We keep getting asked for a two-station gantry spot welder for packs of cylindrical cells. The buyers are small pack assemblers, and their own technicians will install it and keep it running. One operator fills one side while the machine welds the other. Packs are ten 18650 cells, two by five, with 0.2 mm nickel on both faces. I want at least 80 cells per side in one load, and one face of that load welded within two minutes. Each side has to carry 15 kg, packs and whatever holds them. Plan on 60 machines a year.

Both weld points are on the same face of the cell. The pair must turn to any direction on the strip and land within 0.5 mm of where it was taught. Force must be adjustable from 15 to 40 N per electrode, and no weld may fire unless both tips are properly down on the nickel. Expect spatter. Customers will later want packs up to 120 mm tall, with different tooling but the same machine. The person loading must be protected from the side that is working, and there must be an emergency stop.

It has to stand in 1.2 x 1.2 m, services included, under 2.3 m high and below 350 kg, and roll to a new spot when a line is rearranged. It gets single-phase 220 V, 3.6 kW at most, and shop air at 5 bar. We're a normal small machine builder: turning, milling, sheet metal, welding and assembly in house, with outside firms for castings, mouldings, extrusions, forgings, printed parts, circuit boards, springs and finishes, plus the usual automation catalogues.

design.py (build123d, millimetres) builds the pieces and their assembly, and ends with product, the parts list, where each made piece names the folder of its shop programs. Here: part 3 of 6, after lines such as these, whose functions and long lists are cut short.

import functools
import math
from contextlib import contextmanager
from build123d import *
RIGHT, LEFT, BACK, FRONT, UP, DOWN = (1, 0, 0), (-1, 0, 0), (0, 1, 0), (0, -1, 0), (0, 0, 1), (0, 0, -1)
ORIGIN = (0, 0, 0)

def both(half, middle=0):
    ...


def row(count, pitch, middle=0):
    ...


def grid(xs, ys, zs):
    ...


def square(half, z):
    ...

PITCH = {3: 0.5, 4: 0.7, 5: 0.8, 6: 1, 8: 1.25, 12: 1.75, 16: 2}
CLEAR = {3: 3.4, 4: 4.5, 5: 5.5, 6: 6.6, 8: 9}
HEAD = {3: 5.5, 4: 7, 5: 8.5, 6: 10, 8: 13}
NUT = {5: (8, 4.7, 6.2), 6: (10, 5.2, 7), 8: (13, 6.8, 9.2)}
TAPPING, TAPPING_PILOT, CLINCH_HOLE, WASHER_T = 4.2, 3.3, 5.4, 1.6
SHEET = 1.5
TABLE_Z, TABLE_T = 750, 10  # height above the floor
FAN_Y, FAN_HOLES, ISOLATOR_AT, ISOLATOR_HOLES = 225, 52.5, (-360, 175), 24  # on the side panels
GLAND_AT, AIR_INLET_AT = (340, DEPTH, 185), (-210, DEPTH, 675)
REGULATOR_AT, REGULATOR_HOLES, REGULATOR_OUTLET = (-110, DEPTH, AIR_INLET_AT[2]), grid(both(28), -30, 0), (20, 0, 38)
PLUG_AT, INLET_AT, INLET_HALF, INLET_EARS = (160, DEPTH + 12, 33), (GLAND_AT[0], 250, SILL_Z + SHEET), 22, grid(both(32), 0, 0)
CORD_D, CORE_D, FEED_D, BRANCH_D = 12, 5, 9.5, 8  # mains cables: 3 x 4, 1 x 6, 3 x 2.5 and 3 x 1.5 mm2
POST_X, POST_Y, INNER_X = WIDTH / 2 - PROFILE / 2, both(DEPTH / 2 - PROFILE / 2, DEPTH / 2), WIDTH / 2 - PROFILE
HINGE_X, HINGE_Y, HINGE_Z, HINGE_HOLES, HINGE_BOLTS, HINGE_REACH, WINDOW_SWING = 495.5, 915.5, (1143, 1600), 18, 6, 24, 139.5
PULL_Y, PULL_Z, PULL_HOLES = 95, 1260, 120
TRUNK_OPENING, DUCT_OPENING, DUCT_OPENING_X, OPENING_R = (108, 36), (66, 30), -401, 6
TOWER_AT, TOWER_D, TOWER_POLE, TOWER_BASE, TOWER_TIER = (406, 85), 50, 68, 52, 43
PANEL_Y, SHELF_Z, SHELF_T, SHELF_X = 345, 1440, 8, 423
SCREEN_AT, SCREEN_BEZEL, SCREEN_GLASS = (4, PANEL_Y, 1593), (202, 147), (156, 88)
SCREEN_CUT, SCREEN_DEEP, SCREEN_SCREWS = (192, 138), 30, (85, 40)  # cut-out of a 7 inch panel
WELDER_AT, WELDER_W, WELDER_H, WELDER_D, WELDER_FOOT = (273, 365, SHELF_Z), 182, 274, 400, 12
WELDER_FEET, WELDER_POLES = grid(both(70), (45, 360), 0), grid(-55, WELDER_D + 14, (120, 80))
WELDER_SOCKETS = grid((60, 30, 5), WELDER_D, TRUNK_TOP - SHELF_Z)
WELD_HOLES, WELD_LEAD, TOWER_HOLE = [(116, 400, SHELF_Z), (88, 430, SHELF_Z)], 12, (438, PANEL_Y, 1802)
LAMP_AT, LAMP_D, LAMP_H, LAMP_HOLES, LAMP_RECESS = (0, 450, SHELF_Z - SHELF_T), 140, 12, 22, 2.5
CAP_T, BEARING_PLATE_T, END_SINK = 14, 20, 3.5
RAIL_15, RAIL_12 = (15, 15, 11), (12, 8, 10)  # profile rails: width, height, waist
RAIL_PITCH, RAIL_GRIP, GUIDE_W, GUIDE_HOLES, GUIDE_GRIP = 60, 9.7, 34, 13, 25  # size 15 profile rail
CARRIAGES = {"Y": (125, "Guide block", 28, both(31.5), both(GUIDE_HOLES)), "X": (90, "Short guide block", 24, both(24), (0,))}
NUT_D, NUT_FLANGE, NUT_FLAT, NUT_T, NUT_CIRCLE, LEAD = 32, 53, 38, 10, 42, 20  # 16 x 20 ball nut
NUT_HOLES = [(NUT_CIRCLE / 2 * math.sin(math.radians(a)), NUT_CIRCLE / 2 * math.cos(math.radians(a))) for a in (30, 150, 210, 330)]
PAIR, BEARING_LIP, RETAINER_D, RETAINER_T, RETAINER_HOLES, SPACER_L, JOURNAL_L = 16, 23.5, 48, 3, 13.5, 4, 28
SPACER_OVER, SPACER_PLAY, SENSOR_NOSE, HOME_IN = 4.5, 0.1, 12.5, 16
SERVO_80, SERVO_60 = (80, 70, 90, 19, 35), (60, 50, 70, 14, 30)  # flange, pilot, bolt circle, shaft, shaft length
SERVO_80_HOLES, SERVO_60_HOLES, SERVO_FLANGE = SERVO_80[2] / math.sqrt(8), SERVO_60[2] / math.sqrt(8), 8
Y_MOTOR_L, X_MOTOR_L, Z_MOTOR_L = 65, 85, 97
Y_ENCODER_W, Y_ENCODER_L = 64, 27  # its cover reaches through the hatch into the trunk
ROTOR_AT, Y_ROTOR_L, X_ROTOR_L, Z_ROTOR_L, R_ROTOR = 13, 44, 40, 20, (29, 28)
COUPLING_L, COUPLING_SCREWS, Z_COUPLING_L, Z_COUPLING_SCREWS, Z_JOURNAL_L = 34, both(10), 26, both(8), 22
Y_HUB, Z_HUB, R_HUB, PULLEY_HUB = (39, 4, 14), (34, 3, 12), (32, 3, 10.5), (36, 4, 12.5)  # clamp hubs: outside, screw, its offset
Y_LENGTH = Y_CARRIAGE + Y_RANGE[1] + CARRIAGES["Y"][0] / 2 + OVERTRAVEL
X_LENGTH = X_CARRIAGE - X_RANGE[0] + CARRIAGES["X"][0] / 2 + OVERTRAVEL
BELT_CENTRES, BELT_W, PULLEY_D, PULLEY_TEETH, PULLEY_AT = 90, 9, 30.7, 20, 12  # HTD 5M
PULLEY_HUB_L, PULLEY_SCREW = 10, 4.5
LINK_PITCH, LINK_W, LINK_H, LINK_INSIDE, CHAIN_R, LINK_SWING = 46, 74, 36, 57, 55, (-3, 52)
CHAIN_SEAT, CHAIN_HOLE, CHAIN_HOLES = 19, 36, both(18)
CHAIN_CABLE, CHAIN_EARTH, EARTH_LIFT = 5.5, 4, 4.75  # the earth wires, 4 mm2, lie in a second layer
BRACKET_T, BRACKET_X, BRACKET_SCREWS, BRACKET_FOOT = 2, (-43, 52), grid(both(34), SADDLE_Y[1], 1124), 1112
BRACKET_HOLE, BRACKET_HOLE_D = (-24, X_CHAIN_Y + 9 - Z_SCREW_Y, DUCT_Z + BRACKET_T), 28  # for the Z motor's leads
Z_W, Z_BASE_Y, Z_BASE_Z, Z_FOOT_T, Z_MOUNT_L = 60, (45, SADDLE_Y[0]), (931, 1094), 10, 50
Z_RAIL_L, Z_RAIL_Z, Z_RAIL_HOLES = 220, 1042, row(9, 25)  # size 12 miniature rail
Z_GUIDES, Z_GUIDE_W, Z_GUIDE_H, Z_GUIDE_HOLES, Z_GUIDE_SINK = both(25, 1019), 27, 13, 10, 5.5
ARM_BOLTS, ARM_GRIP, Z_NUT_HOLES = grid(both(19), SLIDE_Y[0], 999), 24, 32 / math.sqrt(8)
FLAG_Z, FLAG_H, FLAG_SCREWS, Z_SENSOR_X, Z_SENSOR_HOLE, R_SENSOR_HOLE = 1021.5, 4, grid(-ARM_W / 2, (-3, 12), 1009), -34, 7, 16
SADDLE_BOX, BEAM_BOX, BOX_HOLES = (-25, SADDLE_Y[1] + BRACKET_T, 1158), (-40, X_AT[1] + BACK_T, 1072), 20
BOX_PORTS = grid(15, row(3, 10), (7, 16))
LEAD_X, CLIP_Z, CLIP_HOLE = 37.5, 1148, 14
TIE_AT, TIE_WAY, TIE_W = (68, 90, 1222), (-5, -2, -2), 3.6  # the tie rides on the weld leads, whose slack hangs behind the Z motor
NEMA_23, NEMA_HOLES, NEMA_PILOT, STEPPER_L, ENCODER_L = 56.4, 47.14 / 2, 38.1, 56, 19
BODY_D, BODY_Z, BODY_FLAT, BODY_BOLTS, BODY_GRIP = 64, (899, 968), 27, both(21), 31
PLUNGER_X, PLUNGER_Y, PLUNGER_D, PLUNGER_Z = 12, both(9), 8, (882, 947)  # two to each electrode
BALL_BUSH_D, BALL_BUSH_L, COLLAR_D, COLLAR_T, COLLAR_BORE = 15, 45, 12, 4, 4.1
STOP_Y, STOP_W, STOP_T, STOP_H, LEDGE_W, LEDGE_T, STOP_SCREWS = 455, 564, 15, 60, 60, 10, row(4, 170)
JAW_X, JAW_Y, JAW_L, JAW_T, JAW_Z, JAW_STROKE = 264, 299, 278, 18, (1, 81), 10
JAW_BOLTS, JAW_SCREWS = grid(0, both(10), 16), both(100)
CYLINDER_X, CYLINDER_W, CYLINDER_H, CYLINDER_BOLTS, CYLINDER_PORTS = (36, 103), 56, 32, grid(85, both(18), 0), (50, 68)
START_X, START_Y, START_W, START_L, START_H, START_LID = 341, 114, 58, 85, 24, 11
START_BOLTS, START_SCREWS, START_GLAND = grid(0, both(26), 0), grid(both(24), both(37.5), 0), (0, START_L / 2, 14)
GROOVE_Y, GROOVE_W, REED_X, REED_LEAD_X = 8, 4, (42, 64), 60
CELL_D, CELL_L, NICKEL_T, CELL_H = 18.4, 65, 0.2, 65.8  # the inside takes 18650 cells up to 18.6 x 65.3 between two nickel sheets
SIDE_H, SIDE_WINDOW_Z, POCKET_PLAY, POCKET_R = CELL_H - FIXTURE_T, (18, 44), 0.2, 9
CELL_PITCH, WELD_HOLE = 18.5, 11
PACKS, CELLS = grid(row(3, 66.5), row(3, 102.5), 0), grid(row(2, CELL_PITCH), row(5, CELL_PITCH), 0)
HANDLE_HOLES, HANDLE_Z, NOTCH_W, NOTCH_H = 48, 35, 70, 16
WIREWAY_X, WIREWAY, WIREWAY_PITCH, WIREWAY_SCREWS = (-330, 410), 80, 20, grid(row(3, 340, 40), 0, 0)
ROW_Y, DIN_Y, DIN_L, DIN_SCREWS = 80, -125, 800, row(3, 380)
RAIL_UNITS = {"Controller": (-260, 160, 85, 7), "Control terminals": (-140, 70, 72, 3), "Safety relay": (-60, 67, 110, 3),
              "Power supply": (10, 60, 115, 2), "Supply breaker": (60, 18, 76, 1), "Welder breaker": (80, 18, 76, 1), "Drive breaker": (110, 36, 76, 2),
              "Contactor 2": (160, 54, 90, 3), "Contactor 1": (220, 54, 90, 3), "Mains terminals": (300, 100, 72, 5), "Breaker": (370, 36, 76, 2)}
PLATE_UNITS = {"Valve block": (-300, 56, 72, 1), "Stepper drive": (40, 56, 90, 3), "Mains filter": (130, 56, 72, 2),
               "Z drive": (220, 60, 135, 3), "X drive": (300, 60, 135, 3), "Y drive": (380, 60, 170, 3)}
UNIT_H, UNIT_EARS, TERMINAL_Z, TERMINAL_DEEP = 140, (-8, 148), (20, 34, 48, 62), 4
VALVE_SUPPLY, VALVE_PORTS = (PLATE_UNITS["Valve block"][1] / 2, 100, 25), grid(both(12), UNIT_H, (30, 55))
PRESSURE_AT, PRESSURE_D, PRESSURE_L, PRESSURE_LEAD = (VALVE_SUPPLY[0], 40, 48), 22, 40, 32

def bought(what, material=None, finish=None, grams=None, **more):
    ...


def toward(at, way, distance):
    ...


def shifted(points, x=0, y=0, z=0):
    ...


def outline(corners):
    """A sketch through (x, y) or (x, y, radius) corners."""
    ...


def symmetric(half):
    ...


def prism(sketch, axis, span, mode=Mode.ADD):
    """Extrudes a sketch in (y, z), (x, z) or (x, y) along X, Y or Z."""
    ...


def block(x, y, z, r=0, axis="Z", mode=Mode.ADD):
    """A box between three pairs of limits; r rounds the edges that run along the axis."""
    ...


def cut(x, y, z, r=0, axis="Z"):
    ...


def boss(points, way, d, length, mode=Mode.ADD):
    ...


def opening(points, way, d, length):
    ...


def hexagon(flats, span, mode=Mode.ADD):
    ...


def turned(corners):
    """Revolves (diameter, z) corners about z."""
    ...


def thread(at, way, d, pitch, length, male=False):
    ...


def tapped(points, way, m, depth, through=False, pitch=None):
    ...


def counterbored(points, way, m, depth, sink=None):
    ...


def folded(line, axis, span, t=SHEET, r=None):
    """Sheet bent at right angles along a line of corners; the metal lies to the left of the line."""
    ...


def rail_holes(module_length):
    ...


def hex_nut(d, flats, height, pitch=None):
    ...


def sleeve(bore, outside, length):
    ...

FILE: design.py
@bought("swivel castor 75 x 25 polyurethane, stem M12 x 15, 100 kg", "mild steel", "dark grey plastic", 480)
def make_castor():  # off the floor while the feet are down
    # it swivels and rolls, but is drawn as one solid
    axle = (30, 0, -62.5)
    with BuildPart() as castor:
        turned([(0, 15), (12, 15), (12, 0), (44, 0), (50, -4), (50, -16), (0, -16)])
        for span in ((-17, -14), (14, 17)):
            prism(outline([(-17, -15), (18, -15), (44, -60, 8), (30, -78, 8), (-17, -24)]), "Y", span)
        boss([toward(axle, FRONT, 19)], BACK, 8, 38)
        boss([toward(axle, FRONT, 12.5)], BACK, 75, 25)
        thread(ORIGIN, UP, 12, 1.75, 15, male=True)
    return castor.part


CAM_LOCK = "quarter-turn key lock M19 x 30, without cam"


@bought(CAM_LOCK, "zinc", "chrome", 35)
def make_lock_barrel():
    with BuildPart() as barrel:
        turned([(13.1, 2.5), (21, 2.5), (23, 0), (19, 0), (19, -30), (13.1, -30)])
        thread(ORIGIN, DOWN, 19, 1, 30, male=True)
    return barrel.part


@bought(CAM_LOCK, "zinc", "chrome", 25)
def make_lock_plug():
    with BuildPart() as plug:
        boss([(0, 0, 2.5)], DOWN, 13, 32.7)
        cut(both(1), both(4), (-14, 2.5))
        block(both(2.95), both(2.95), (-32, -30.2))
        tapped([(0, 0, -32)], UP, 4, 11)
    return plug.part


@bought("cam 40 for cam lock", "mild steel", "zinc steel", 11)
def make_lock_cam():
    with BuildPart() as cam:
        block((-8, 40), both(8), (-32.2, -30.2), 6)
        cut(both(3), both(3), (-32.2, -30.2))
    return cam.part


HINGE = "profile hinge 50, die-cast, for slot 8"


@bought(HINGE, "zinc", "dark grey paint", 32)
def make_fixed_leaf():
    with BuildPart() as leaf:
        block((-25, 0), (1.5, 4.5), both(25))
        boss([(0, 0, -25)], UP, 8.8, 50)
        opening([(0, 0, -12.5)], UP, 9.6, 25)
        boss([(0, 0, -25)], UP, 4, 50)
        opening(grid(POST_X - HINGE_X, 1.5, both(HINGE_BOLTS)), BACK, CLEAR[5], 3)
    return leaf.part


@bought(HINGE, "zinc", "dark grey paint", 36)
def make_moving_leaf():
    with BuildPart() as leaf:
        block((-3.5, -0.5), (-36, -5), both(25))
        block((-3.5, -0.5), (-5, 0), both(12.4))
        boss([(0, 0, -12.4)], UP, 8.8, 24.8)
        opening([(0, 0, -25)], UP, 4.1, 50)
        opening(grid(-3.5, -HINGE_REACH, both(HINGE_HOLES)), RIGHT, CLEAR[5], 3)
    return leaf.part


def bow_handle(holes, rise, bar, width):
    with BuildPart() as handle:
        out, inside = holes + bar / 2, holes - bar / 2
        prism(outline(symmetric([(out, rise, bar + 4), (out, 0), (inside, 0), (inside, rise - 0.7 * bar, 6)])), "Y", both(width / 2))
        fillet([e for e in handle.edges() if e.center().Z > 1 and abs(e.center().Y) > 1], 2.5)
        tapped(grid(both(holes), 0, 0), UP, 5, 13)
    return handle.part


@bought("bow handle, 240 centres, M5", "aluminium", "aluminium", 70)
def make_window_pull():
    return bow_handle(PULL_HOLES, 28, 11, 11)


@bought("bow handle, 96 centres, M5", "PA6", "black plastic", 35)
def make_fixture_handle():
    return bow_handle(HANDLE_HOLES, 36, 17, 18)


def grommet(hole, wall, bore):
    with BuildPart() as ring:
        turned([(bore, 2), (hole + 6, 2), (hole + 6, 0), (hole, 0), (hole, -wall), (hole + 1.2, -wall), (hole - 1, -wall - 2), (bore, -wall - 2)])
    return ring.part


@bought("snap-in grommet 40, for 10 mm plate", "rubber", "black rubber", 8)
def make_table_grommet():
    return grommet(40, TABLE_T, 34)


@bought("snap-in grommet 16, for 1.5 mm sheet", "rubber", "black rubber", 1.2)
def make_panel_grommet():
    return grommet(16.3, SHEET, 8)


@bought("snap-in grommet 20, for 8 mm plate", "rubber", "black rubber", 3)
def make_shelf_grommet():
    return grommet(20, SHELF_T, 14)


@bought("snap-in grommet 28, for 2 mm sheet", "rubber", "black rubber", 2.5)
def make_bracket_grommet():
    return grommet(BRACKET_HOLE_D, BRACKET_T, 22)


def edging(width, height):
    with BuildPart() as strip:
        for over, span, mode in ((0, (-SHEET, 0), Mode.ADD), (2.5, (0, 1.5), Mode.ADD), (0.6, (-SHEET - 1.5, -SHEET), Mode.ADD),
                                 (-2, both(5), Mode.SUBTRACT)):
            block(both(width / 2 + over), both(height / 2 + over), span, OPENING_R + over, mode=mode)
    return strip.part


@bought("grommet strip for 1.5 mm sheet, 278 long", "rubber", "black rubber", 4)
def make_trunk_grommet():
    return edging(*TRUNK_OPENING)


@bought("grommet strip for 1.5 mm sheet, 182 long", "rubber", "black rubber", 3)
def make_duct_grommet():
    return edging(*DUCT_OPENING)


# ---------------------------------------------------------------- guides, screws and motors
def rail_section(width, height, waist, play=0):
    w, n = width / 2 + play, waist / 2 + play
    return outline(symmetric([(w, 0), (w, 0.45 * height + play), (n, 0.58 * height + play), (n, 0.68 * height - play), (w, 0.8 * height - play),
                              (w, height + play)]))


def guide_rail(module_length):
    with BuildPart() as rail:
        prism(rail_section(*RAIL_15), "X", (1.5, module_length - 1.5))
        opening(grid(rail_holes(module_length), 0, 0), UP, 4.5, RAIL_GRIP)
        opening(grid(rail_holes(module_length), 0, RAIL_GRIP), UP, 7.5, 6)
    return rail.part


@bought("profile rail 15, 566 long", "bearing steel", "ground steel", 820)
def make_y_rail():
    return guide_rail(Y_LENGTH)


@bought("profile rail 15, 631 long", "bearing steel", "ground steel", 915)
def make_x_rail():
    return guide_rail(X_LENGTH)


def guide_block(axis, body, length):
    _, _, height, _, holes = CARRIAGES[axis]
    with BuildPart() as guide:
        block(both(body / 2), both(GUIDE_W / 2), (4.3, height))
        block(both(length / 2), both(GUIDE_W / 2 - 0.5), (4.3, height - 1))  # end caps and seals
        prism(rail_section(*RAIL_15, 0.04), "X", both(length), Mode.SUBTRACT)
        tapped(grid(holes, both(GUIDE_HOLES), height), DOWN, 4, 6)
    return guide.part


@bought("profile rail carriage 15, standard, 11.4 kN", "bearing steel", "ground steel", 180)
def make_guide_block():
    return guide_block("Y", 39.4, 61.4)


@bought("profile rail carriage 15, short, 5.35 kN", "bearing steel", "ground steel", 90)
def make_short_guide_block():
    return guide_block("X", 23, 41)


@bought("profile rail miniature 12, 220 long", "bearing steel", "ground steel", 143)
def make_z_rail():
    with BuildPart() as rail:
        prism(rail_section(*RAIL_12), "X", both(Z_RAIL_L / 2))
        opening(grid(Z_RAIL_HOLES, 0, 0), UP, 3.5, 3.5)
        opening(grid(Z_RAIL_HOLES, 0, 3.5), UP, 6, 5)
    return rail.part


@bought("profile rail carriage miniature 12, long, 3.72 kN", "bearing steel", "ground steel", 54)
def make_z_guide_block():
    with BuildPart() as guide:
        block(both(16.2), both(Z_GUIDE_W / 2), (3, Z_GUIDE_H))
        block(both(22.7), both(13), (3, 12.5))
        prism(rail_section(*RAIL_12, 0.04), "X", both(23), Mode.SUBTRACT)
        tapped(square(Z_GUIDE_HOLES, Z_GUIDE_H), DOWN, 3, 4)
    return guide.part


def ball_screw(d, length, drive_end):
    """The shoulder for the fixed bearings is z = 0 and the thread lies below it."""
    fixed, free, journal, pitch, threaded = (12, 10, JOURNAL_L, 1, 11) if d == 16 else (10, 8, Z_JOURNAL_L, 0.75, 7.5)
    groove = -length - (8 if d == 16 else 7)
    top = journal + drive_end
    with BuildPart() as screw:
        turned([(0, top), (free - 1, top), (free, top - 0.5), (free, journal), (fixed, journal), (fixed, 0), (d, 0), (d, -length), (free, -length),
                (free, groove),
                (free - 0.4, groove), (free - 0.4, groove - free / 10 - 0.1), (free, groove - free / 10 - 0.1), (free, groove - 2.5),
                (free - 1, groove - 3), (0, groove - 3)])
        thread((0, 0, journal), DOWN, fixed, pitch, threaded, male=True)
    return screw.part


def ball_nut(d, body, length, flange, flat, holes):
    """The flange seats on z = 0; the body lies below."""
    with BuildPart() as nut:
        boss([ORIGIN], UP, flange, NUT_T)
        block(both(flat / 2), both(flange), (0, NUT_T), mode=Mode.INTERSECT)
        turned([(0, 0), (body - 0.02, 0), (body - 0.02, NUT_T - length + 1), (body - 2, NUT_T - length), (0, NUT_T - length)])
        opening([(x, y, 0) for x, y, *_ in holes], UP, CLEAR[4], NUT_T)
        opening([(0, 0, NUT_T)], DOWN, d + 0.4, length)
    return nut.part


Y_SCREW = "ball screw and preloaded nut 16 x 20, thread 573 long"
X_SCREW = "ball screw and preloaded nut 16 x 20, thread 638 long"
Z_SCREW = "ball screw and preloaded nut 12 x 5, thread 167 long"
SHOULDER = BEARING_PLATE_T - PAIR


@bought(Y_SCREW, "bearing steel", "bright steel", 880)
def make_y_screw():
    return ball_screw(16, Y_LENGTH + SHOULDER, 20)


@bought(Y_SCREW, "bearing steel", "grey steel", 228)
def make_y_nut():
    return ball_nut(16, NUT_D, 38, NUT_FLANGE, NUT_FLAT, NUT_HOLES)


@bought(X_SCREW, "bearing steel", "bright steel", 975)
def make_x_screw():
    return ball_screw(16, X_LENGTH + SHOULDER, 20)


@bought(X_SCREW, "bearing steel", "grey steel", 228)
def make_x_nut():
    return ball_nut(16, NUT_D, 38, NUT_FLANGE, NUT_FLAT, NUT_HOLES)


@bought(Z_SCREW, "bearing steel", "bright steel", 165)
def make_z_screw():
    return ball_screw(12, Z_BASE_Z[1] - Z_BASE_Z[0] + SHOULDER, 12)


@bought(Z_SCREW, "bearing steel", "grey steel", 137)
def make_z_nut():
    return ball_nut(12, 24, 40, 40, 30, square(Z_NUT_HOLES, 0))


def servo_sockets(servo, length):
    """Mouths of the keyed sockets for power, encoder and brake."""
    return grid((-15, 15, 0), -servo[0] / 2 - 5, 22 - length)


def servo_case(servo, length, rotor, sockets=2, cover=(0, 0)):
    """The flange seats on z = 0; stator, brake and encoder lie below. cover: width and length of an encoder that stands out."""
    flange, pilot, circle, shaft, _ = servo
    half, holes = flange / 2, circle / math.sqrt(8)
    with BuildPart() as case:
        block(both(half), both(half), (-length, 0), 3)
        for x, y, _ in square(holes + 5, 0):
            cut(both(10, x), both(10, y), (-length, -SERVO_FLANGE), 4.5)
        with BuildSketch(Plane.XY.offset(-length / 2)):  # seam of the encoder's cover
            Rectangle(flange + 2, flange + 2)
            Rectangle(flange - 1.5, flange - 1.5, mode=Mode.SUBTRACT)
        extrude(amount=1, mode=Mode.SUBTRACT)
        if cover[1]:
            block(both(cover[0] / 2), both(cover[0] / 2), (-length - cover[1], -length), 20)
        boss([ORIGIN], UP, pilot - 0.03, 3)
        boss(servo_sockets(servo, length)[:sockets], BACK, 12, 6)
        opening(servo_sockets(servo, length)[:sockets], BACK, 7, 3)
        opening(square(holes, 0), DOWN, CLEAR[5], SERVO_FLANGE)
        opening([(0, 0, 3)], DOWN, shaft + 0.1, length + cover[1] - 10)
        opening([(0, 0, -ROTOR_AT + 1)], DOWN, 2 * shaft + 1, rotor + 2)
    return case.part


def motor_shaft(d, reach, inside, magnets, length):
    with BuildPart() as shaft:
        boss([(0, 0, -ROTOR_AT)], DOWN, magnets, length)
        turned([(0, -inside), (d, -inside), (d, reach - 0.5), (d - 1, reach), (0, reach)])
    return shaft.part


Y_MOTOR = "AC servo motor 220 V 750 W, 2.39 N m, 3000 rpm, flange 80, with 17 bit encoder"
X_MOTOR = "AC servo motor 220 V 400 W, 1.27 N m, 3000 rpm, flange 60, with 17 bit encoder"
Z_MOTOR = "AC servo motor 220 V 200 W, 0.64 N m, 3000 rpm, flange 60, with 17 bit encoder and holding brake"
R_MOTOR = "closed-loop NEMA stepper motor 23, 56 x 56, shaft 8, 1.2 N m, with encoder"


@bought(Y_MOTOR, "aluminium", "black paint", 1700)
def make_y_motor():
    return servo_case(SERVO_80, Y_MOTOR_L, Y_ROTOR_L, cover=(Y_ENCODER_W, Y_ENCODER_L))


@bought(Y_MOTOR, "steel", "ground steel", 545)
def make_y_rotor():
    return motor_shaft(*SERVO_80[3:], Y_MOTOR_L + Y_ENCODER_L - 13.1, 2 * SERVO_80[3], Y_ROTOR_L)


@bought(X_MOTOR, "aluminium", "black paint", 850)
def make_x_motor():
    return servo_case(SERVO_60, X_MOTOR_L, X_ROTOR_L)


@bought(X_MOTOR, "steel", "ground steel", 265)
def make_x_rotor():
    return motor_shaft(*SERVO_60[3:], X_MOTOR_L - 13.1, 2 * SERVO_60[3], X_ROTOR_L)


@bought(Z_MOTOR, "aluminium", "black paint", 900)
def make_z_motor():
    return servo_case(SERVO_60, Z_MOTOR_L, Z_ROTOR_L, 3)


@bought(Z_MOTOR, "steel", "ground steel", 190)
def make_z_rotor():
    return motor_shaft(*SERVO_60[3:], Z_MOTOR_L - 13.1, 2 * SERVO_60[3], Z_ROTOR_L)


STEPPER_SOCKETS = grid(both(8), -NEMA_23 / 2 - 4, -35)


@bought(R_MOTOR, "laminated steel", "black paint", 600)
def make_r_motor():
    half = NEMA_23 / 2
    with BuildPart() as case:
        block(both(half), both(half), (-STEPPER_L, 0), 4)
        for x, y, _ in square(NEMA_HOLES + 5, 0):
            cut(both(9.5, x), both(9.5, y), (-STEPPER_L, -5), 4.5)
        boss([(0, 0, -STEPPER_L)], DOWN, 56, ENCODER_L - 2)
        boss([ORIGIN], UP, NEMA_PILOT, 1.6)
        boss(STEPPER_SOCKETS, BACK, 11, 5)
        opening(STEPPER_SOCKETS, BACK, 7, 3)
        opening(square(NEMA_HOLES, 0), DOWN, 5.1, 5)
        opening([(0, 0, 1.6)], DOWN, 8.1, 51.7)
        opening([(0, 0, -ROTOR_AT + 1)], DOWN, R_ROTOR[0] + 0.4, R_ROTOR[1] + 2)
    return case.part


@bought(R_MOTOR, "aluminium", "aluminium", 14)
def make_encoder_cap():
    with BuildPart() as cap:
        boss([(0, 0, -STEPPER_L - ENCODER_L)], UP, 56, 2)
        chamfer(cap.edges().sort_by(Axis.Z)[0], 1)
    return cap.part


@bought(R_MOTOR, "steel", "ground steel", 160)
def make_r_rotor():
    return motor_shaft(8, 21, 50, *R_ROTOR)


def clamp_hub(hub, span, z):
    """A slit from the bore outward, and the seat of the screw that draws it shut."""
    outside, m, offset = hub
    cut(both(0.5), (-outside, 0), span)
    opening([(m, -offset, z)], RIGHT, HEAD[m] + 0.4, outside)
    opening([(0, -offset, z)], RIGHT, CLEAR[m], m)
    tapped([(-0.5, -offset, z)], LEFT, m, outside / 2, True)


def coupling(hub, lower, upper, length=COUPLING_L, clamp_screws=COUPLING_SCREWS):
    half, outside = length / 2, hub[0]
    with BuildPart() as hubs:
        turned([(lower, -half), (outside, -half), (outside, -3), (outside - 4, -3), (outside - 4, 3), (outside, 3), (outside, half), (upper, half),
                (upper, 0), (lower, 0)])
        for s, z in zip((-1, 1), clamp_screws):
            clamp_hub(hub, (s * 3, s * half), z)
    return hubs.part


@bought("servo disc coupling 39 x 34, 10 N m, clamp hubs, bores 10 and 19", "aluminium", "aluminium", 90)
def make_y_coupling():
    return coupling(Y_HUB, 10, 19)


@bought("servo disc coupling 34 x 26, 5 N m, clamp hubs, bores 8 and 14", "aluminium", "aluminium", 50)
def make_z_coupling():
    return coupling(Z_HUB, 8, 14, Z_COUPLING_L, Z_COUPLING_SCREWS)


@bought("servo disc coupling 32 x 34, 4 N m, clamp hubs, bores 10 and 8", "aluminium", "aluminium", 60)
def make_r_coupling():
    return coupling(R_HUB, 10, 8)


def pulley(bore):
    outside = PULLEY_HUB[0]
    with BuildPart() as wheel:
        with BuildSketch(Plane.XY.offset(PULLEY_HUB_L + 1)):
            Circle(PULLEY_D / 2)
            with PolarLocations(PULLEY_D / 2 - 0.6, PULLEY_TEETH):
                Circle(1.55, mode=Mode.SUBTRACT)
        extrude(amount=BELT_W + 1)
        boss([ORIGIN], UP, outside, PULLEY_HUB_L + 1)
        boss([(0, 0, PULLEY_HUB_L + BELT_W + 2)], UP, outside, 1)
        opening([ORIGIN], UP, bore, PULLEY_HUB_L + BELT_W + 3)
        cut(both(outside), (-outside, 0), (PULLEY_HUB_L - 1, PULLEY_HUB_L))  # frees the hub's jaws
        clamp_hub(PULLEY_HUB, (0, PULLEY_HUB_L), PULLEY_SCREW)
    return wheel.part


@bought("timing pulley HTD 5M, 20 teeth, belt 9, clamp hub, bore 10", "aluminium", "aluminium", 42)
def make_screw_pulley():
    return pulley(10)


@bought("timing pulley HTD 5M, 20 teeth, belt 9, clamp hub, bore 14", "aluminium", "aluminium", 38)
def make_motor_pulley():
    return pulley(14)


@bought("timing belt HTD 280-5M-9", "rubber", "black rubber", 10)
def make_belt():
    # only its back is drawn, without the teeth
    with BuildPart() as belt:
        with BuildSketch(Plane.XY.offset(PULLEY_HUB_L + 1.5)), Locations((0, -BELT_CENTRES / 2)):
            SlotCenterToCenter(BELT_CENTRES, PULLEY_D + 3.4, rotation=90)
            SlotCenterToCenter(BELT_CENTRES, PULLEY_D, rotation=90, mode=Mode.SUBTRACT)
        extrude(amount=BELT_W)
    return belt.part


def chain_cheeks(pin, toward_pin, outer, length):
    """A pair of cheeks that end round the pin's place: outer ones with eyes, or inner ones with pins."""
    for s in (-1, 1):
        near, far = (33, LINK_W / 2) if outer else (LINK_INSIDE / 2, 32.8)
        boss([(pin, s * near, 0)], (0, s, 0), LINK_H, far - near)
        block((pin, pin - toward_pin * length), (s * near, s * far), both(LINK_H / 2))
        block((pin - toward_pin * (LINK_H / 2 + 0.3), pin - toward_pin * length), (s * LINK_INSIDE / 2, s * LINK_W / 2), both(LINK_H / 2))
        if outer:
            opening([(pin, s * near, 0)], (0, s, 0), 10, far - near)
        else:
            boss([(pin, s * far, 0)], (0, s, 0), 9.8, 3.8)


CHAIN = "cable chain 25 x 57, R55, with end brackets"


@bought(CHAIN, "PA6-GF30", "black plastic", 48)
def make_chain_link():
    with BuildPart() as chain_link:
        chain_cheeks(0, -1, True, LINK_PITCH / 2)
        chain_cheeks(LINK_PITCH, 1, False, LINK_PITCH / 2)
        for s in (-1, 1):
            block(both(9, LINK_PITCH / 2), both(LINK_INSIDE / 2 - 0.3), (s * 13, s * LINK_H / 2))
            block(both(4, LINK_PITCH / 2), both(LINK_INSIDE / 2), (s * 13, s * LINK_H / 2))
    return chain_link.part


def chain_end(side, outer):
    with BuildPart() as end:
        chain_cheeks(0, -side, outer, 48)
        block((side * 24, side * 48), both(LINK_W / 2), (CHAIN_SEAT - 4, CHAIN_SEAT))
        opening(grid(side * CHAIN_HOLE, CHAIN_HOLES, CHAIN_SEAT), DOWN, CLEAR[5], 4)
    return end.part


@bought(CHAIN, "PA6-GF30", "black plastic", 45)
def make_upper_chain_end():
    return chain_end(-1, False)


@bought(CHAIN, "PA6-GF30", "black plastic", 45)
def make_lower_chain_end():
    return chain_end(1, True)


@bought("strain relief cable clamp for a chain 57 wide, clip-in", "PA6", "black plastic", 2)
def make_cable_clamp():
    with BuildPart() as clamp:
        block((-48, -43), both(LINK_INSIDE / 2), both(8), 1, "X")
        cut((-48, -43), both(LINK_INSIDE / 2 - 1.2), both(CHAIN_CABLE / 2), 2, "X")
        cut((-48, -43), both(5), both(EARTH_LIFT + CHAIN_EARTH / 2), 1, "X")
    return clamp.part


@bought("P-clip for a 12 mm cable, M4", "PA6", "black plastic", 1.2)
def make_lead_clip():
    eye = (LEAD_X, 0, -6)
    with BuildPart() as clip:
        block((Z_W / 2, Z_W / 2 + 1.5), (0, CLIP_HOLE + 6), both(6))
        boss([eye], UP, WELD_LEAD + 2.8, 12)
        opening([eye], UP, WELD_LEAD, 12)
        opening([(Z_W / 2, CLIP_HOLE, 0)], RIGHT, CLEAR[4], 1.5)
    return clip.part


@bought("cable tie 3.6 x 100, trimmed", "PA6", "black plastic", 0.4, flexible=True)
def make_cable_tie():
    with BuildPart() as tie:
        block(both(WELD_LEAD / 2 + 1.2), both(WELD_LEAD + 1.2), both(TIE_W / 2), WELD_LEAD / 2 + 1)
        block(both(2.5), (-WELD_LEAD - 5, -WELD_LEAD - 0.5), both(TIE_W / 2 + 1))
        cut(both(WELD_LEAD / 2), both(WELD_LEAD), both(TIE_W), WELD_LEAD / 2 - 0.2)
    return tie.part


CYLINDER = "guided air cylinder 16 x 10, magnetic piston, with push-in fittings 4, spare ports plugged"
CYLINDER_RODS = grid(JAW_T + 10, row(3, 19), CYLINDER_H / 2)


@bought(CYLINDER, "aluminium", "aluminium", 270)
def make_cylinder():
    ports = grid(CYLINDER_PORTS, -CYLINDER_W / 2, CYLINDER_H - 7)
    with BuildPart() as body:
        block(CYLINDER_X, both(CYLINDER_W / 2), (0, CYLINDER_H), 2, "X")
        for y in both(GROOVE_Y):
            cut(CYLINDER_X, both(GROOVE_W / 2, y), (CYLINDER_H - GROOVE_W, CYLINDER_H))  # sensor grooves
        opening(CYLINDER_RODS, RIGHT, 8.1, 48)
        opening(ports, BACK, 5, 4)
        opening(shifted(ports, y=CYLINDER_W), FRONT, 5, 4)
        counterbored(shifted(CYLINDER_BOLTS, z=CYLINDER_H), DOWN, 5, CYLINDER_H)
    return body.part


@bought(CYLINDER, "steel", "blackened steel", 130)
def make_cylinder_yoke():
    with BuildPart() as yoke:
        block((JAW_T, JAW_T + 10), both(CYLINDER_W / 2 - 1), (2, CYLINDER_H - 2), 2, "X")
        boss(CYLINDER_RODS, RIGHT, 8, 48)
        tapped(shifted(JAW_BOLTS, JAW_T), RIGHT, 5, 10, True)
    return yoke.part


# ---------------------------------------------------------------- electrics
def barrel_sensor(d, pitch, nose, tail):
    """Its lock nut seats on z = 0; the nose points to +z and the lead leaves at -z."""
    with BuildPart() as sensor:
        boss([(0, 0, -tail)], UP, d, nose + tail)
        hexagon(NUT[d][0], (-3, 0))
        thread(ORIGIN, UP, d, pitch, nose, male=True)
    return sensor.part


SENSOR_TAIL = 5


@bought("short inductive proximity sensor M8, 2 mm, 24 V", "stainless steel", "stainless steel", 7)
def make_axis_sensor():
    return barrel_sensor(8, 1, SENSOR_NOSE, SENSOR_TAIL)


@bought("inductive proximity sensor M8, 2 mm, 24 V", "stainless steel", "#5a2418 plastic", 7)
def make_fixture_sensor():
    return barrel_sensor(8, 1, STOP_T - 0.5, SENSOR_TAIL)


@bought("magnetic cylinder sensor for a 4 mm groove, 24 V, with its fixing clip", "PBT", "black plastic", 1)
def make_clamp_sensor():  # set to the piston's place when the jaw is on a fixture
    with BuildPart() as sensor:
        block(REED_X, both(GROOVE_W / 2), (CYLINDER_H - GROOVE_W, CYLINDER_H), 0.5, "X")
    return sensor.part


@bought("air pressure sensor M5, set to 4 bar, 24 V", "brass", "nickel", 60)
def make_pressure_sensor():
    with BuildPart() as sensor:
        hexagon(14, (0, 6))
        boss([(0, 0, 6)], UP, PRESSURE_D, PRESSURE_L - 6)
        boss([ORIGIN], DOWN, 5, 5)
        thread(ORIGIN, DOWN, 5, PITCH[5], 5, male=True)
    return sensor.part


@bought("inductive proximity sensor M5, 1.5 mm, 24 V", "stainless steel", "stainless steel", 5)
def make_firing_sensor():  # flush type, normally open: off while the electrode hangs free, on once its collar has risen
    return barrel_sensor(5, 0.5, BODY_FLAT - PLUNGER_Y[1] - COLLAR_D / 2 - 0.5, 6)


@bought("flat inductive proximity sensor 8 x 8 x 24, 2.5 mm, 24 V", "PBT", "black plastic", 5)
def make_flat_sensor():
    with BuildPart() as sensor:
        block((-24, 0), (-8, 0), both(4), 1, "Y")
        opening(grid((-Z_SENSOR_HOLE, -R_SENSOR_HOLE), 0, 0), FRONT, 3.2, 8)
    return sensor.part


@bought("sensor junction box, 6 ports", "PBT", "black plastic", 45)
def make_junction_box():
    with BuildPart() as box:
        block(both(15), both(15), (0, 22), 2)
        block(both(8), both(BOX_HOLES + 5), (0, 3), 3)
        opening(BOX_PORTS, LEFT, 5, 4)
        opening([(-15, 0, 11)], RIGHT, 7, 4)
        opening(grid(0, both(BOX_HOLES), 0), UP, CLEAR[4], 3)
    return box.part


LUG_MOUTH = (34, 0, 6.5)


@bought("tubular cable lug 35 mm2, M8", "copper", "brass", 16)
def make_lug():
    with BuildPart() as lug:
        block((-7.5, 16), both(7.5), (0, 3), 4)
        boss([LUG_MOUTH], LEFT, 12.6, 22)
        opening([LUG_MOUTH], LEFT, 10.2, 16)
        opening([ORIGIN], UP, 8.4, 3)
    return lug.part


WELDER = "transistor spot welding supply 220 V 2000 W, 5000 A"


@bought(WELDER, "steel", "#4c565e paint", 19500)
def make_welder():
    with BuildPart() as case:
        block(both(WELDER_W / 2), (0, WELDER_D), (WELDER_FOOT, WELDER_H), 5, "Y")
        cut(both(WELDER_W / 2 - 9), (0, 4), (WELDER_FOOT + 9, WELDER_H - 9), 2, "Y")
        boss(WELDER_FEET, UP, 24, WELDER_FOOT)
        tapped(WELDER_FEET, UP, 6, 14)
        boss(WELDER_POLES, FRONT, 20, 14)
        tapped(WELDER_POLES, FRONT, 8, 12)
        opening(WELDER_SOCKETS, FRONT, 12, 5)
        for z in row(8, 10, 200):
            cut(both(50), (WELDER_D - 3, WELDER_D), both(2.5, z))  # fan outlet
    return case.part


WELDER_DISPLAY = ((-72, 69), (150, 255))


@bought(WELDER, "aluminium", "#a9aca6 paint", 300)
def make_welder_fascia():
    with BuildPart() as fascia:
        block(both(WELDER_W / 2 - 9), (2, 4), (WELDER_FOOT + 9, WELDER_H - 9), 2, "Y")
        cut(both(WELDER_W / 2), (2, 2.6), (83, 84.5))
    return fascia.part


@bought(WELDER, "ABS", "black plastic", 20)
def make_welder_bezel():
    x, z = WELDER_DISPLAY
    with BuildPart() as bezel:
        block(x, (-1, 2), z, 2, "Y")
        cut((x[0] + 8, x[1] - 8), (-1, 2), (z[0] + 9, z[1] - 9))
    return bezel.part


@bought(WELDER, "glass", "#c3d2ee plastic", 60)
def make_welder_display():
    x, z = WELDER_DISPLAY
    with BuildPart() as display:
        block((x[0] + 8, x[1] - 8), (0, 2), (z[0] + 9, z[1] - 9))
    return display.part


@bought(WELDER, "ABS", "#3f4654 plastic", 1)
def make_welder_key():
    with BuildPart() as key:
        block(both(9), (-2, 2), both(7), 2, "Y")
        chamfer(key.edges().group_by(Axis.Y)[0], 1)
    return key.part


@bought(WELDER, "PC", "green plastic", 0.2)
def make_welder_led():
    with BuildPart() as led:
        boss([(0, 2, 0)], FRONT, 5, 3)
    return led.part


@bought(WELDER, "PA6", "black plastic", 5)
def make_welder_rocker():
    with BuildPart() as rocker:
        block(both(8), (0, 2), both(11), 1, "Y")
        prism(outline([(0, -8), (-4, -8), (-1.5, 0), (-1, 8), (0, 8)]), "X", both(5.5))
    return rocker.part


TOUCH_PANEL = "touch panel 7 inch, 24 V 10 W"


@bought(TOUCH_PANEL, "ABS", "#2b2d33 plastic", 480)
def make_touch_panel():
    with BuildPart() as panel:
        block(both(SCREEN_BEZEL[0] / 2), both(SCREEN_BEZEL[1] / 2), (0, 6), 4)
        chamfer(panel.edges().group_by(Axis.Z)[-1], 1.5)
        cut(both(SCREEN_GLASS[0] / 2), both(SCREEN_GLASS[1] / 2), (3, 6))
        block(both(SCREEN_CUT[0] / 2 - 0.5), both(SCREEN_CUT[1] / 2 - 0.5), (-SCREEN_DEEP, 0), 2)
        tapped(grid(both(SCREEN_SCREWS[0]), both(SCREEN_SCREWS[1]), -SCREEN_DEEP), UP, 4, 10)
        opening([(0, -50, -SCREEN_DEEP)], UP, 9, 5)
    return panel.part


@bought(TOUCH_PANEL, "glass", "#b9d6fa plastic", 80)
def make_touch_glass():
    with BuildPart() as glass:
        block(both(SCREEN_GLASS[0] / 2), both(SCREEN_GLASS[1] / 2), (3, 5))
    return glass.part


@bought("fixing clamp for a 7 inch touch panel", "mild steel", "zinc steel", 70)
def make_panel_clamp():
    x, y = SCREEN_SCREWS
    with BuildPart() as clamp:
        folded([(x - 7, -SCREEN_DEEP - 2), (x + 17, -SCREEN_DEEP - 2), (x + 17, -SHEET)], "Y", both(y + 7), 2)
        opening(grid(x, both(y), -SCREEN_DEEP), DOWN, CLEAR[4], 2)
    return clamp.part


STOP = "one-piece emergency stop button 22 mm, mushroom 36, two NC contacts 24 V 3 A"
STOP_DEEP, BUTTON_DEEP = 47, 24


@bought(STOP, "PA6", "black plastic", 42)
def make_stop_body():
    with BuildPart() as body:
        turned([(0, 11), (29.5, 11, 1.2), (29.5, 0), (22, 0), (22, -13), (21, -13), (21, -STOP_DEEP), (0, -STOP_DEEP)])
        thread(ORIGIN, DOWN, 22, 1.5, 13, male=True)
    return body.part


@bought(STOP, "PA6", "red plastic", 14)
def make_stop_head():
    with BuildPart() as head:
        turned([(0, 11), (18, 11), (18, 20), (36, 20, 1.5), (36, 34, 7), (0, 34)])
    return head.part


@bought("fixing ring M22x1.5", "PA6", "grey plastic", 4)
def make_stop_nut():
    return hex_nut(22, 28, 6, 1.5)


@bought("legend disc 52 for a 22 mm stop button", "PC", "#d9702a plastic", 2)
def make_stop_disc():
    return sleeve(22.3, 52, 1)


def push_button(rise):
    with BuildPart() as button:
        turned([(0, rise), (10, rise), (10, rise - 0.4), (11, rise - 0.4), (11, rise), (14.5, rise), (14.5, 1.5), (17.5, 1.5), (19, 0), (16, 0),
                (16, -14), (14, -14), (14, -BUTTON_DEEP), (0, -BUTTON_DEEP)])
        thread(ORIGIN, DOWN, 16, 1, 14, male=True)
    return button.part


@bought("panel push button 16 mm, momentary, flush, 3 A, lit 24 V, red", "stainless steel", "red plastic", 15)
def make_reset_button():
    return push_button(2.2)


@bought("panel push button 16 mm, momentary, flush, 3 A, lit 24 V, green", "stainless steel", "#35c070 plastic", 15)
def make_run_button():
    return push_button(2.2)

@bought("panel push button 16 mm, latching, flush, 3 A, lit 24 V, blue", "stainless steel", "#2f6fd0 plastic", 15)
def make_power_button():
    return push_button(2.2)


@bought("panel push button 16 mm, momentary, raised, 3 A, green", "PA6", "#138a5a plastic", 10)
def make_start_button():
    return push_button(11)


def start_shell(height):
    """Half of a plastic enclosure: its floor lies on z = 0."""
    block(both(START_W / 2), both(START_L / 2), (0, height), 4)
    cut(both(START_W / 2 - 2.5), both(START_L / 2 - 2.5), (2.5, height), 2)
    boss(START_SCREWS, UP, 8.5, height)


@bought("ABS enclosure 85 x 58 x 35, base with one M12 entry", "ABS", "#dcd8cc plastic", 32)
def make_start_box():
    with BuildPart() as box:
        start_shell(START_H)
        tapped(shifted(START_SCREWS, z=START_H), DOWN, 3, 10)
        opening(START_BOLTS, UP, CLEAR[4], 2.5)
        opening([START_GLAND], FRONT, 12.3, 2.5)
    return box.part


@bought("ABS enclosure 85 x 58 x 35, lid with one 16 mm hole", "ABS", "#dcd8cc plastic", 20)
def make_start_lid():
    with BuildPart() as lid:
        start_shell(START_LID)
        counterbored(START_SCREWS, UP, 3, START_LID)
        opening([ORIGIN], UP, 16.2, 2.5)
    return lid.part


TOWER = "signal tower 50, three tiers, 24 V 6 W, on a threaded pole M20"


@bought(TOWER, "aluminium", "aluminium", 45)
def make_tower_pole():
    with BuildPart() as pole:
        turned([(14, -8), (20, -8), (20, 0), (30, 0), (30, 4), (20, 4), (20, TOWER_POLE - 8), (14, TOWER_POLE - 8)])
        thread(ORIGIN, DOWN, 20, 1.5, 8, male=True)
    return pole.part


@bought(TOWER, "ABS", "white plastic", 90)
def make_tower_base():
    with BuildPart() as base:
        turned([(0, -8), (23, -8), (23, 0), (TOWER_D, 0, 4), (TOWER_D, TOWER_BASE), (0, TOWER_BASE)])
    return base.part


def tower_lens():
    ribs = [c for z in row(9, 4, TOWER_TIER / 2) for c in ((TOWER_D, z - 1), (TOWER_D - 1.2, z), (TOWER_D, z + 1))]
    with BuildPart() as lens:
        turned([(0, 0), (TOWER_D, 0), *ribs, (TOWER_D, TOWER_TIER), (0, TOWER_TIER)])
    return lens.part


@bought(TOWER, "PC", "#0c9a58 plastic", 45)
def make_green_lens():
    return tower_lens()


@bought(TOWER, "PC", "#ffc818 plastic", 45)
def make_amber_lens():
    return tower_lens()


@bought(TOWER, "PC", "#c41a28 plastic", 45)
def make_red_lens():
    return tower_lens()


@bought(TOWER, "ABS", "white plastic", 12)
def make_tower_cap():
    with BuildPart() as cap:
        turned([(0, 0), (TOWER_D, 0), (TOWER_D, 10, 5), (0, 10)])
    return cap.part


@bought("round LED work light 140, 24 V 8 W", "aluminium", "white plastic", 220)
def make_work_light():
    with BuildPart() as lamp:
        turned([(0, 0), (LAMP_D, 0), (LAMP_D, -LAMP_H, 4), (70, -LAMP_H), (64, -3), (30, -3), (28, -6), (0, -6)])
        opening([ORIGIN], DOWN, 24, LAMP_RECESS)
        opening(grid(both(LAMP_HOLES), 0, 0), DOWN, CLEAR[4], 3)
    return lamp.part


@bought("cabinet fan 120 x 25, 24 V 3 W, for tapping screws", "PBT", "black plastic", 160)
def make_fan():  # it blows toward its struts
    # frame and impeller are drawn as one solid
    with BuildPart() as fan:
        block(both(60), both(60), (0, 25), 6)
        opening([ORIGIN], UP, 116, 25)
        boss([(0, 0, 2)], UP, 42, 23)
        block(both(59), both(2), (22, 25))
        block(both(2), both(59), (22, 25))
        with Locations((0, 0, 11)), PolarLocations(36, 7):
            Box(38, 24, 1.2, rotation=(35, 0, 0))
        opening(square(FAN_HOLES, 0), UP, TAPPING_PILOT, 25)
    return fan.part


ISOLATOR_POLES = grid(row(4, 13), -29, -36)
INLET_POLES = grid(row(3, 14), -INLET_HALF, GLAND_AT[2] - INLET_AT[2])


@bought("covered terminal block PE, L and N, 41 A, with screw ears", "PA6", "grey plastic", 90)
def make_inlet_terminals():
    with BuildPart() as body:
        block(both(39), both(10), (0, 3), 3)
        block(both(25), both(INLET_HALF), (0, 40), 2)
        opening(INLET_EARS, UP, CLEAR[4], 3)
        opening(INLET_POLES, BACK, CORE_D + 1, TERMINAL_DEEP)
        opening([(0, INLET_HALF, INLET_POLES[0][2])], FRONT, CORD_D + 1, TERMINAL_DEEP)
    return body.part


@bought("rotary cam switch 32 A, 2 positions 0-1, 3-pole, body", "PA6", "grey plastic", 190)
def make_isolator():
    with BuildPart() as body:
        block(both(29), both(29), (-48, 0), 4)
        boss([ORIGIN], UP, 6, 16)
        tapped(square(ISOLATOR_HOLES, 0), DOWN, 4, 10)
        opening(ISOLATOR_POLES, BACK, CORE_D + 1, TERMINAL_DEEP)
    return body.part


@bought("front plate 64 x 64 with knob for a rotary cam switch", "PA6", "red plastic", 45)
def make_isolator_knob():
    with BuildPart() as knob:
        block(both(32), both(32), (0, 6), 4)
        boss([ORIGIN], UP, 38, 14)
        block(both(5), both(22), (6, 32), 4)
        opening([ORIGIN], UP, 6, 15)
        opening(square(ISOLATOR_HOLES, 0), UP, CLEAR[4], 6)
    return knob.part


def gland(d, flats, collar, height, bore, entry=7):
    """Body, sealing ring, seal and dome nut as one, tightened on a cable of that bore."""
    with BuildPart() as body:
        turned([(0, -entry), (d, -entry), (d, 0), (flats - 1, 0), (flats - 1, height, d / 5), (0, height)])
        hexagon(flats, (0, collar))
        opening([(0, 0, -entry)], UP, bore, height + entry)
        thread(ORIGIN, DOWN, d, 1.5, entry, male=True)
    return body.part


@bought("nylon cable gland M20x1.5 without lock nut, for cable of 7 to 13 mm", "PA6", "black plastic", 11)
def make_gland():
    return gland(20, 25, 6.5, 27, CORD_D)


@bought("nylon cable gland M12x1.5 without lock nut, for cable of 3.5 to 7 mm", "PA6", "black plastic", 4)
def make_small_gland():
    return gland(12, 15, 5, 21, 4)


@bought("mains plug IEC 60309, 250 V 32 A, two poles and earth pin", "PA6", "blue plastic", 230)
def make_mains_plug():
    with BuildPart() as plug:
        turned([(0, 0), (32, 0), (32, 25), (2 * PLUG_AT[2], 60), (2 * PLUG_AT[2], 105), (57, 105), (57, 151), (50, 151), (50, 105), (0, 105)])
        boss([(0, -12.5, 105)], UP, 8, 45)
        boss(grid(both(10.8), 6.25, 105), UP, 6, 45)
    return plug.part


@bought("bulkhead push-in fitting 6, M16x1", "brass", "nickel", 30)
def make_air_inlet():
    with BuildPart() as fitting:
        boss([(0, 0, -18)], UP, 16, 30)
        hexagon(19, (0, 5))
        opening([(0, 0, -18)], UP, 6.1, 30)
        thread(ORIGIN, DOWN, 16, 1, 18, male=True)
    return fitting.part


@bought("air filter regulator with shut-off, gauge, bracket and push-in fittings 6, 8 bar", "aluminium", "aluminium", 330)
def make_regulator():
    half, _, z = REGULATOR_OUTLET
    with BuildPart() as regulator:
        block(both(35), (-40, half), (0, 3), 3)
        block(both(half), both(half), (0, z + half), 3, "Y")
        boss([(0, -half, z)], FRONT, 34, 65)  # bowl
        boss([(0, half, z)], BACK, 28, 35)  # knob
        boss([(0, 0, z + half)], UP, 32, 12)  # gauge
        for s in (-1, 1):
            opening([(s * half, 0, z)], (-s, 0, 0), 7, 6)
        opening(REGULATOR_HOLES, UP, CLEAR[4], 3)
    return regulator.part


@bought("DIN rail 35 x 7.5, 800 long", "galvanised steel", "zinc steel", 270)
def make_din_rail():  # EN 60715
    with BuildPart() as rail:
        prism(outline(symmetric([(13.5, 0), (13.5, 6.5), (17.5, 6.5), (17.5, 7.5), (12.5, 7.5), (12.5, 1)])), "X", both(DIN_L / 2))
        opening(grid(DIN_SCREWS, 0, 0), UP, CLEAR[4], 1)
    return rail.part


@bought("slotted wiring duct 80 x 80, 740 long", "PVC", "grey plastic", 420)
def make_wireway():
    half, length = WIREWAY / 2, WIREWAY_X[1] - WIREWAY_X[0]
    with BuildPart() as duct:
        prism(outline(symmetric([(half, 0), (half, WIREWAY - 3), (half + 0.6, WIREWAY - 3), (half, WIREWAY), (half - 2, WIREWAY), (half - 2, 2)])),
              "X", WIREWAY_X)
        with Locations(*grid(row(length // WIREWAY_PITCH, WIREWAY_PITCH, sum(WIREWAY_X) / 2), 0, half + 7)):
            Box(12, WIREWAY + 4, WIREWAY, mode=Mode.SUBTRACT)
        opening(WIREWAY_SCREWS, UP, CLEAR[4], 2)
    return duct.part


@bought("lid for wiring duct 80, 740 long", "PVC", "grey plastic", 150)
def make_wireway_lid():
    half = WIREWAY / 2
    with BuildPart() as lid:
        prism(outline(symmetric([(half + 2, 1.5), (half + 2, -6), (half + 0.8, -6), (half, -3), (half + 0.7, -3), (half + 0.7, 0)])), "X", WIREWAY_X)
    return lid.part


def terminals(columns, y):
    return grid(row(columns, WIREWAY_PITCH), y, TERMINAL_Z)


def rail_unit(name):
    """A housing that clips on the DIN rail, with its terminals toward the duct."""
    _, width, depth, columns = RAIL_UNITS[name]
    x, half = both(width / 2), -ROW_Y - DIN_Y
    with BuildPart() as case:
        block(x, both(half), (4, 70))
        block(x, both(22.5), (70, depth))
        cut(x, both(17.5), (6.5, 7.5))
        cut(x, both(16.9), (4, 6.5))
        opening(terminals(columns, half), FRONT, 10, TERMINAL_DEEP)
    return case.part


def unit_ears(width):
    block(both(width / 2), (UNIT_EARS[0] - 7, UNIT_EARS[1] + 7), (0, 3), 3)
    opening(grid(0, UNIT_EARS, 0), UP, CLEAR[4], 3)


def plate_unit(name, fins=False):
    """A housing with two screw ears, with its terminals toward the duct."""
    _, width, depth, columns = PLATE_UNITS[name]
    with BuildPart() as case:
        unit_ears(width)
        block(both(width / 2), (0, UNIT_H), (0, depth))
        opening(terminals(columns, 0), BACK, 10, TERMINAL_DEEP)
        if fins:
            for z in row(8, 9, 45):
                cut((width / 2 - 2, width / 2), (0, UNIT_H), both(3, z))
            cut(both(18), (105, 125), (depth - 1, depth))  # display
    return case.part


@bought("four-axis motion controller, 24 V 15 W, with DIN rail clip", "ABS", "dark grey plastic", 700)
def make_controller():
    return rail_unit("Controller")


@bought("fused terminal blocks for 24 V, with DIN rail clip", "PA6", "blue plastic", 160)
def make_control_terminals():
    return rail_unit("Control terminals")


@bought("two-channel safety relay 24 V, instant and delayed contacts, feedback loop, with DIN rail clip", "PA6", "yellow plastic", 350)
def make_safety_relay():
    return rail_unit("Safety relay")


@bought("power supply 220 V to 24 V 240 W, 10 A, with DIN rail clip", "aluminium", "aluminium", 1000)
def make_power_supply():
    return rail_unit("Power supply")


@bought("contactor 3-pole 25 A with mirror contact, coil 24 V, with DIN rail clip", "PA6", "light grey plastic", 480)
def make_contactor():
    return rail_unit("Contactor 1")


@bought("terminal blocks L, N and PE, 32 A, with DIN rail clip", "PA6", "grey plastic", 170)
def make_mains_terminals():
    return rail_unit("Mains terminals")


@bought("residual-current circuit breaker C20, 30 mA, with DIN rail clip", "PA6", "white plastic", 220)
def make_breaker():
    return rail_unit("Breaker")


@bought("two-pole circuit breaker C10, with DIN rail clip", "PA6", "white plastic", 220)
def make_drive_breaker():
    return rail_unit("Drive breaker")


@bought("circuit breaker C16, pole and neutral, with DIN rail clip", "PA6", "white plastic", 120)
def make_welder_breaker():
    return rail_unit("Welder breaker")


@bought("circuit breaker C6, pole and neutral, with DIN rail clip", "PA6", "white plastic", 120)
def make_supply_breaker():
    return rail_unit("Supply breaker")


@bought("mains filter 250 V 20 A", "steel", "zinc steel", 600)
def make_mains_filter():
    return plate_unit("Mains filter")


@bought("closed-loop stepper drive 24 V 4 A", "aluminium", "black paint", 350)
def make_stepper_drive():
    return plate_unit("Stepper drive", True)


@bought("servo drive 220 V, 1.6 A, 5 A peak", "aluminium", "dark grey plastic", 900)
def make_z_drive():
    return plate_unit("Z drive", True)


@bought("servo drive 220 V, 2.8 A, 9 A peak", "aluminium", "dark grey plastic", 1000)
def make_x_drive():
    return plate_unit("X drive", True)


@bought("servo drive 220 V, 4.5 A, 14 A peak", "aluminium", "dark grey plastic", 1500)
def make_y_drive():
    return plate_unit("Y drive", True)


@bought("valve block, two pneumatic solenoid valves 5/2 with silencers, 24 V 3 W", "aluminium", "aluminium", 520)
def make_valve_block():
    with BuildPart() as valves:
        add(plate_unit("Valve block"))
        opening(VALVE_PORTS, FRONT, 5, 6)
        opening([VALVE_SUPPLY], LEFT, 7, 6)
        tapped([PRESSURE_AT], LEFT, 5, 6)
    return valves.part


@bought("workpiece: ten 18650 cells between nickel sheets", "steel", "nickel", 460, prop=True)
def make_pack():  # the sheets are cut to the outline of the nests' pockets
    with BuildPart() as pack:
        boss(shifted(CELLS, z=NICKEL_T), UP, CELL_D, CELL_L)
        for z in (0, NICKEL_T + CELL_L):
            block(both(CELL_PITCH), both(2.5 * CELL_PITCH), (z, z + NICKEL_T), POCKET_R)
    return pack.part


# ---------------------------------------------------------------- putting it together
PLACES, BODIES, JOINS, JOINTS, STOPS, LOOPS, SPRINGS, CABLES = {}, {"frame": []}, [], [], [], [], [], []
BENCH, STEPS, ONWARD = [("frame", Location())], [[]], []


@contextmanager
def on(body=None, origin=Location()):
    """What follows belongs to this body, and is placed from this origin."""
    BENCH.append((body or BENCH[-1][0], BENCH[-1][1] * origin))
    yield
    BENCH.pop()


def spot(point):
    return [round(v, 3) for v in (BENCH[-1][1] * Pos(point)).position]


def heading(way):
    return [round(v, 5) for v in (BENCH[-1][1] * Pos(way)).position - BENCH[-1][1].position]


def copy(name, place=ORIGIN, body=None):
    PLACES.setdefault(name, []).append(BENCH[-1][1] * (place if isinstance(place, Location) else Pos(place)))
    BODIES.setdefault(body or BENCH[-1][0], []).append(f"{name}-{len(PLACES[name])}")
    return f"{name}-{len(PLACES[name])}"


def step(names, way=UP, travel=100):
    if ONWARD and len(STEPS) == 1:
        STEPS[-1].append({"put": names, "path": [[v * travel for v in heading(way)], *ONWARD]})
    else:
        STEPS[-1].append({"put": names, "from": heading(way), "travel": travel})
    return names


@contextmanager
def reached_by(*moves):
    """What follows is brought in round a corner: these moves lead on from its straight way to the outside."""
    ONWARD.extend(moves)
    yield
    ONWARD.clear()


def join(name, others, how):
    JOINS.extend([name, other, how] for other in ([others] if isinstance(others, str) else others))


def put(name, place=ORIGIN, way=UP, travel=100, body=None, **joins):
    """One step of the order: one copy, or one at each of a list of places, coming from way."""
    names = step([copy(name, p, body) for p in (place if isinstance(place, list) else [place])], way, travel)
    for one in names:
        for how, others in joins.items():
            join(one, others, how)
    return names if isinstance(place, list) else names[0]


@contextmanager
def group(name, way=UP, travel=100):
    STEPS.append([])
    yield
    steps = STEPS.pop()
    STEPS[-1].append({"group": name, "steps": steps})
    step(["@" + name], way, travel)
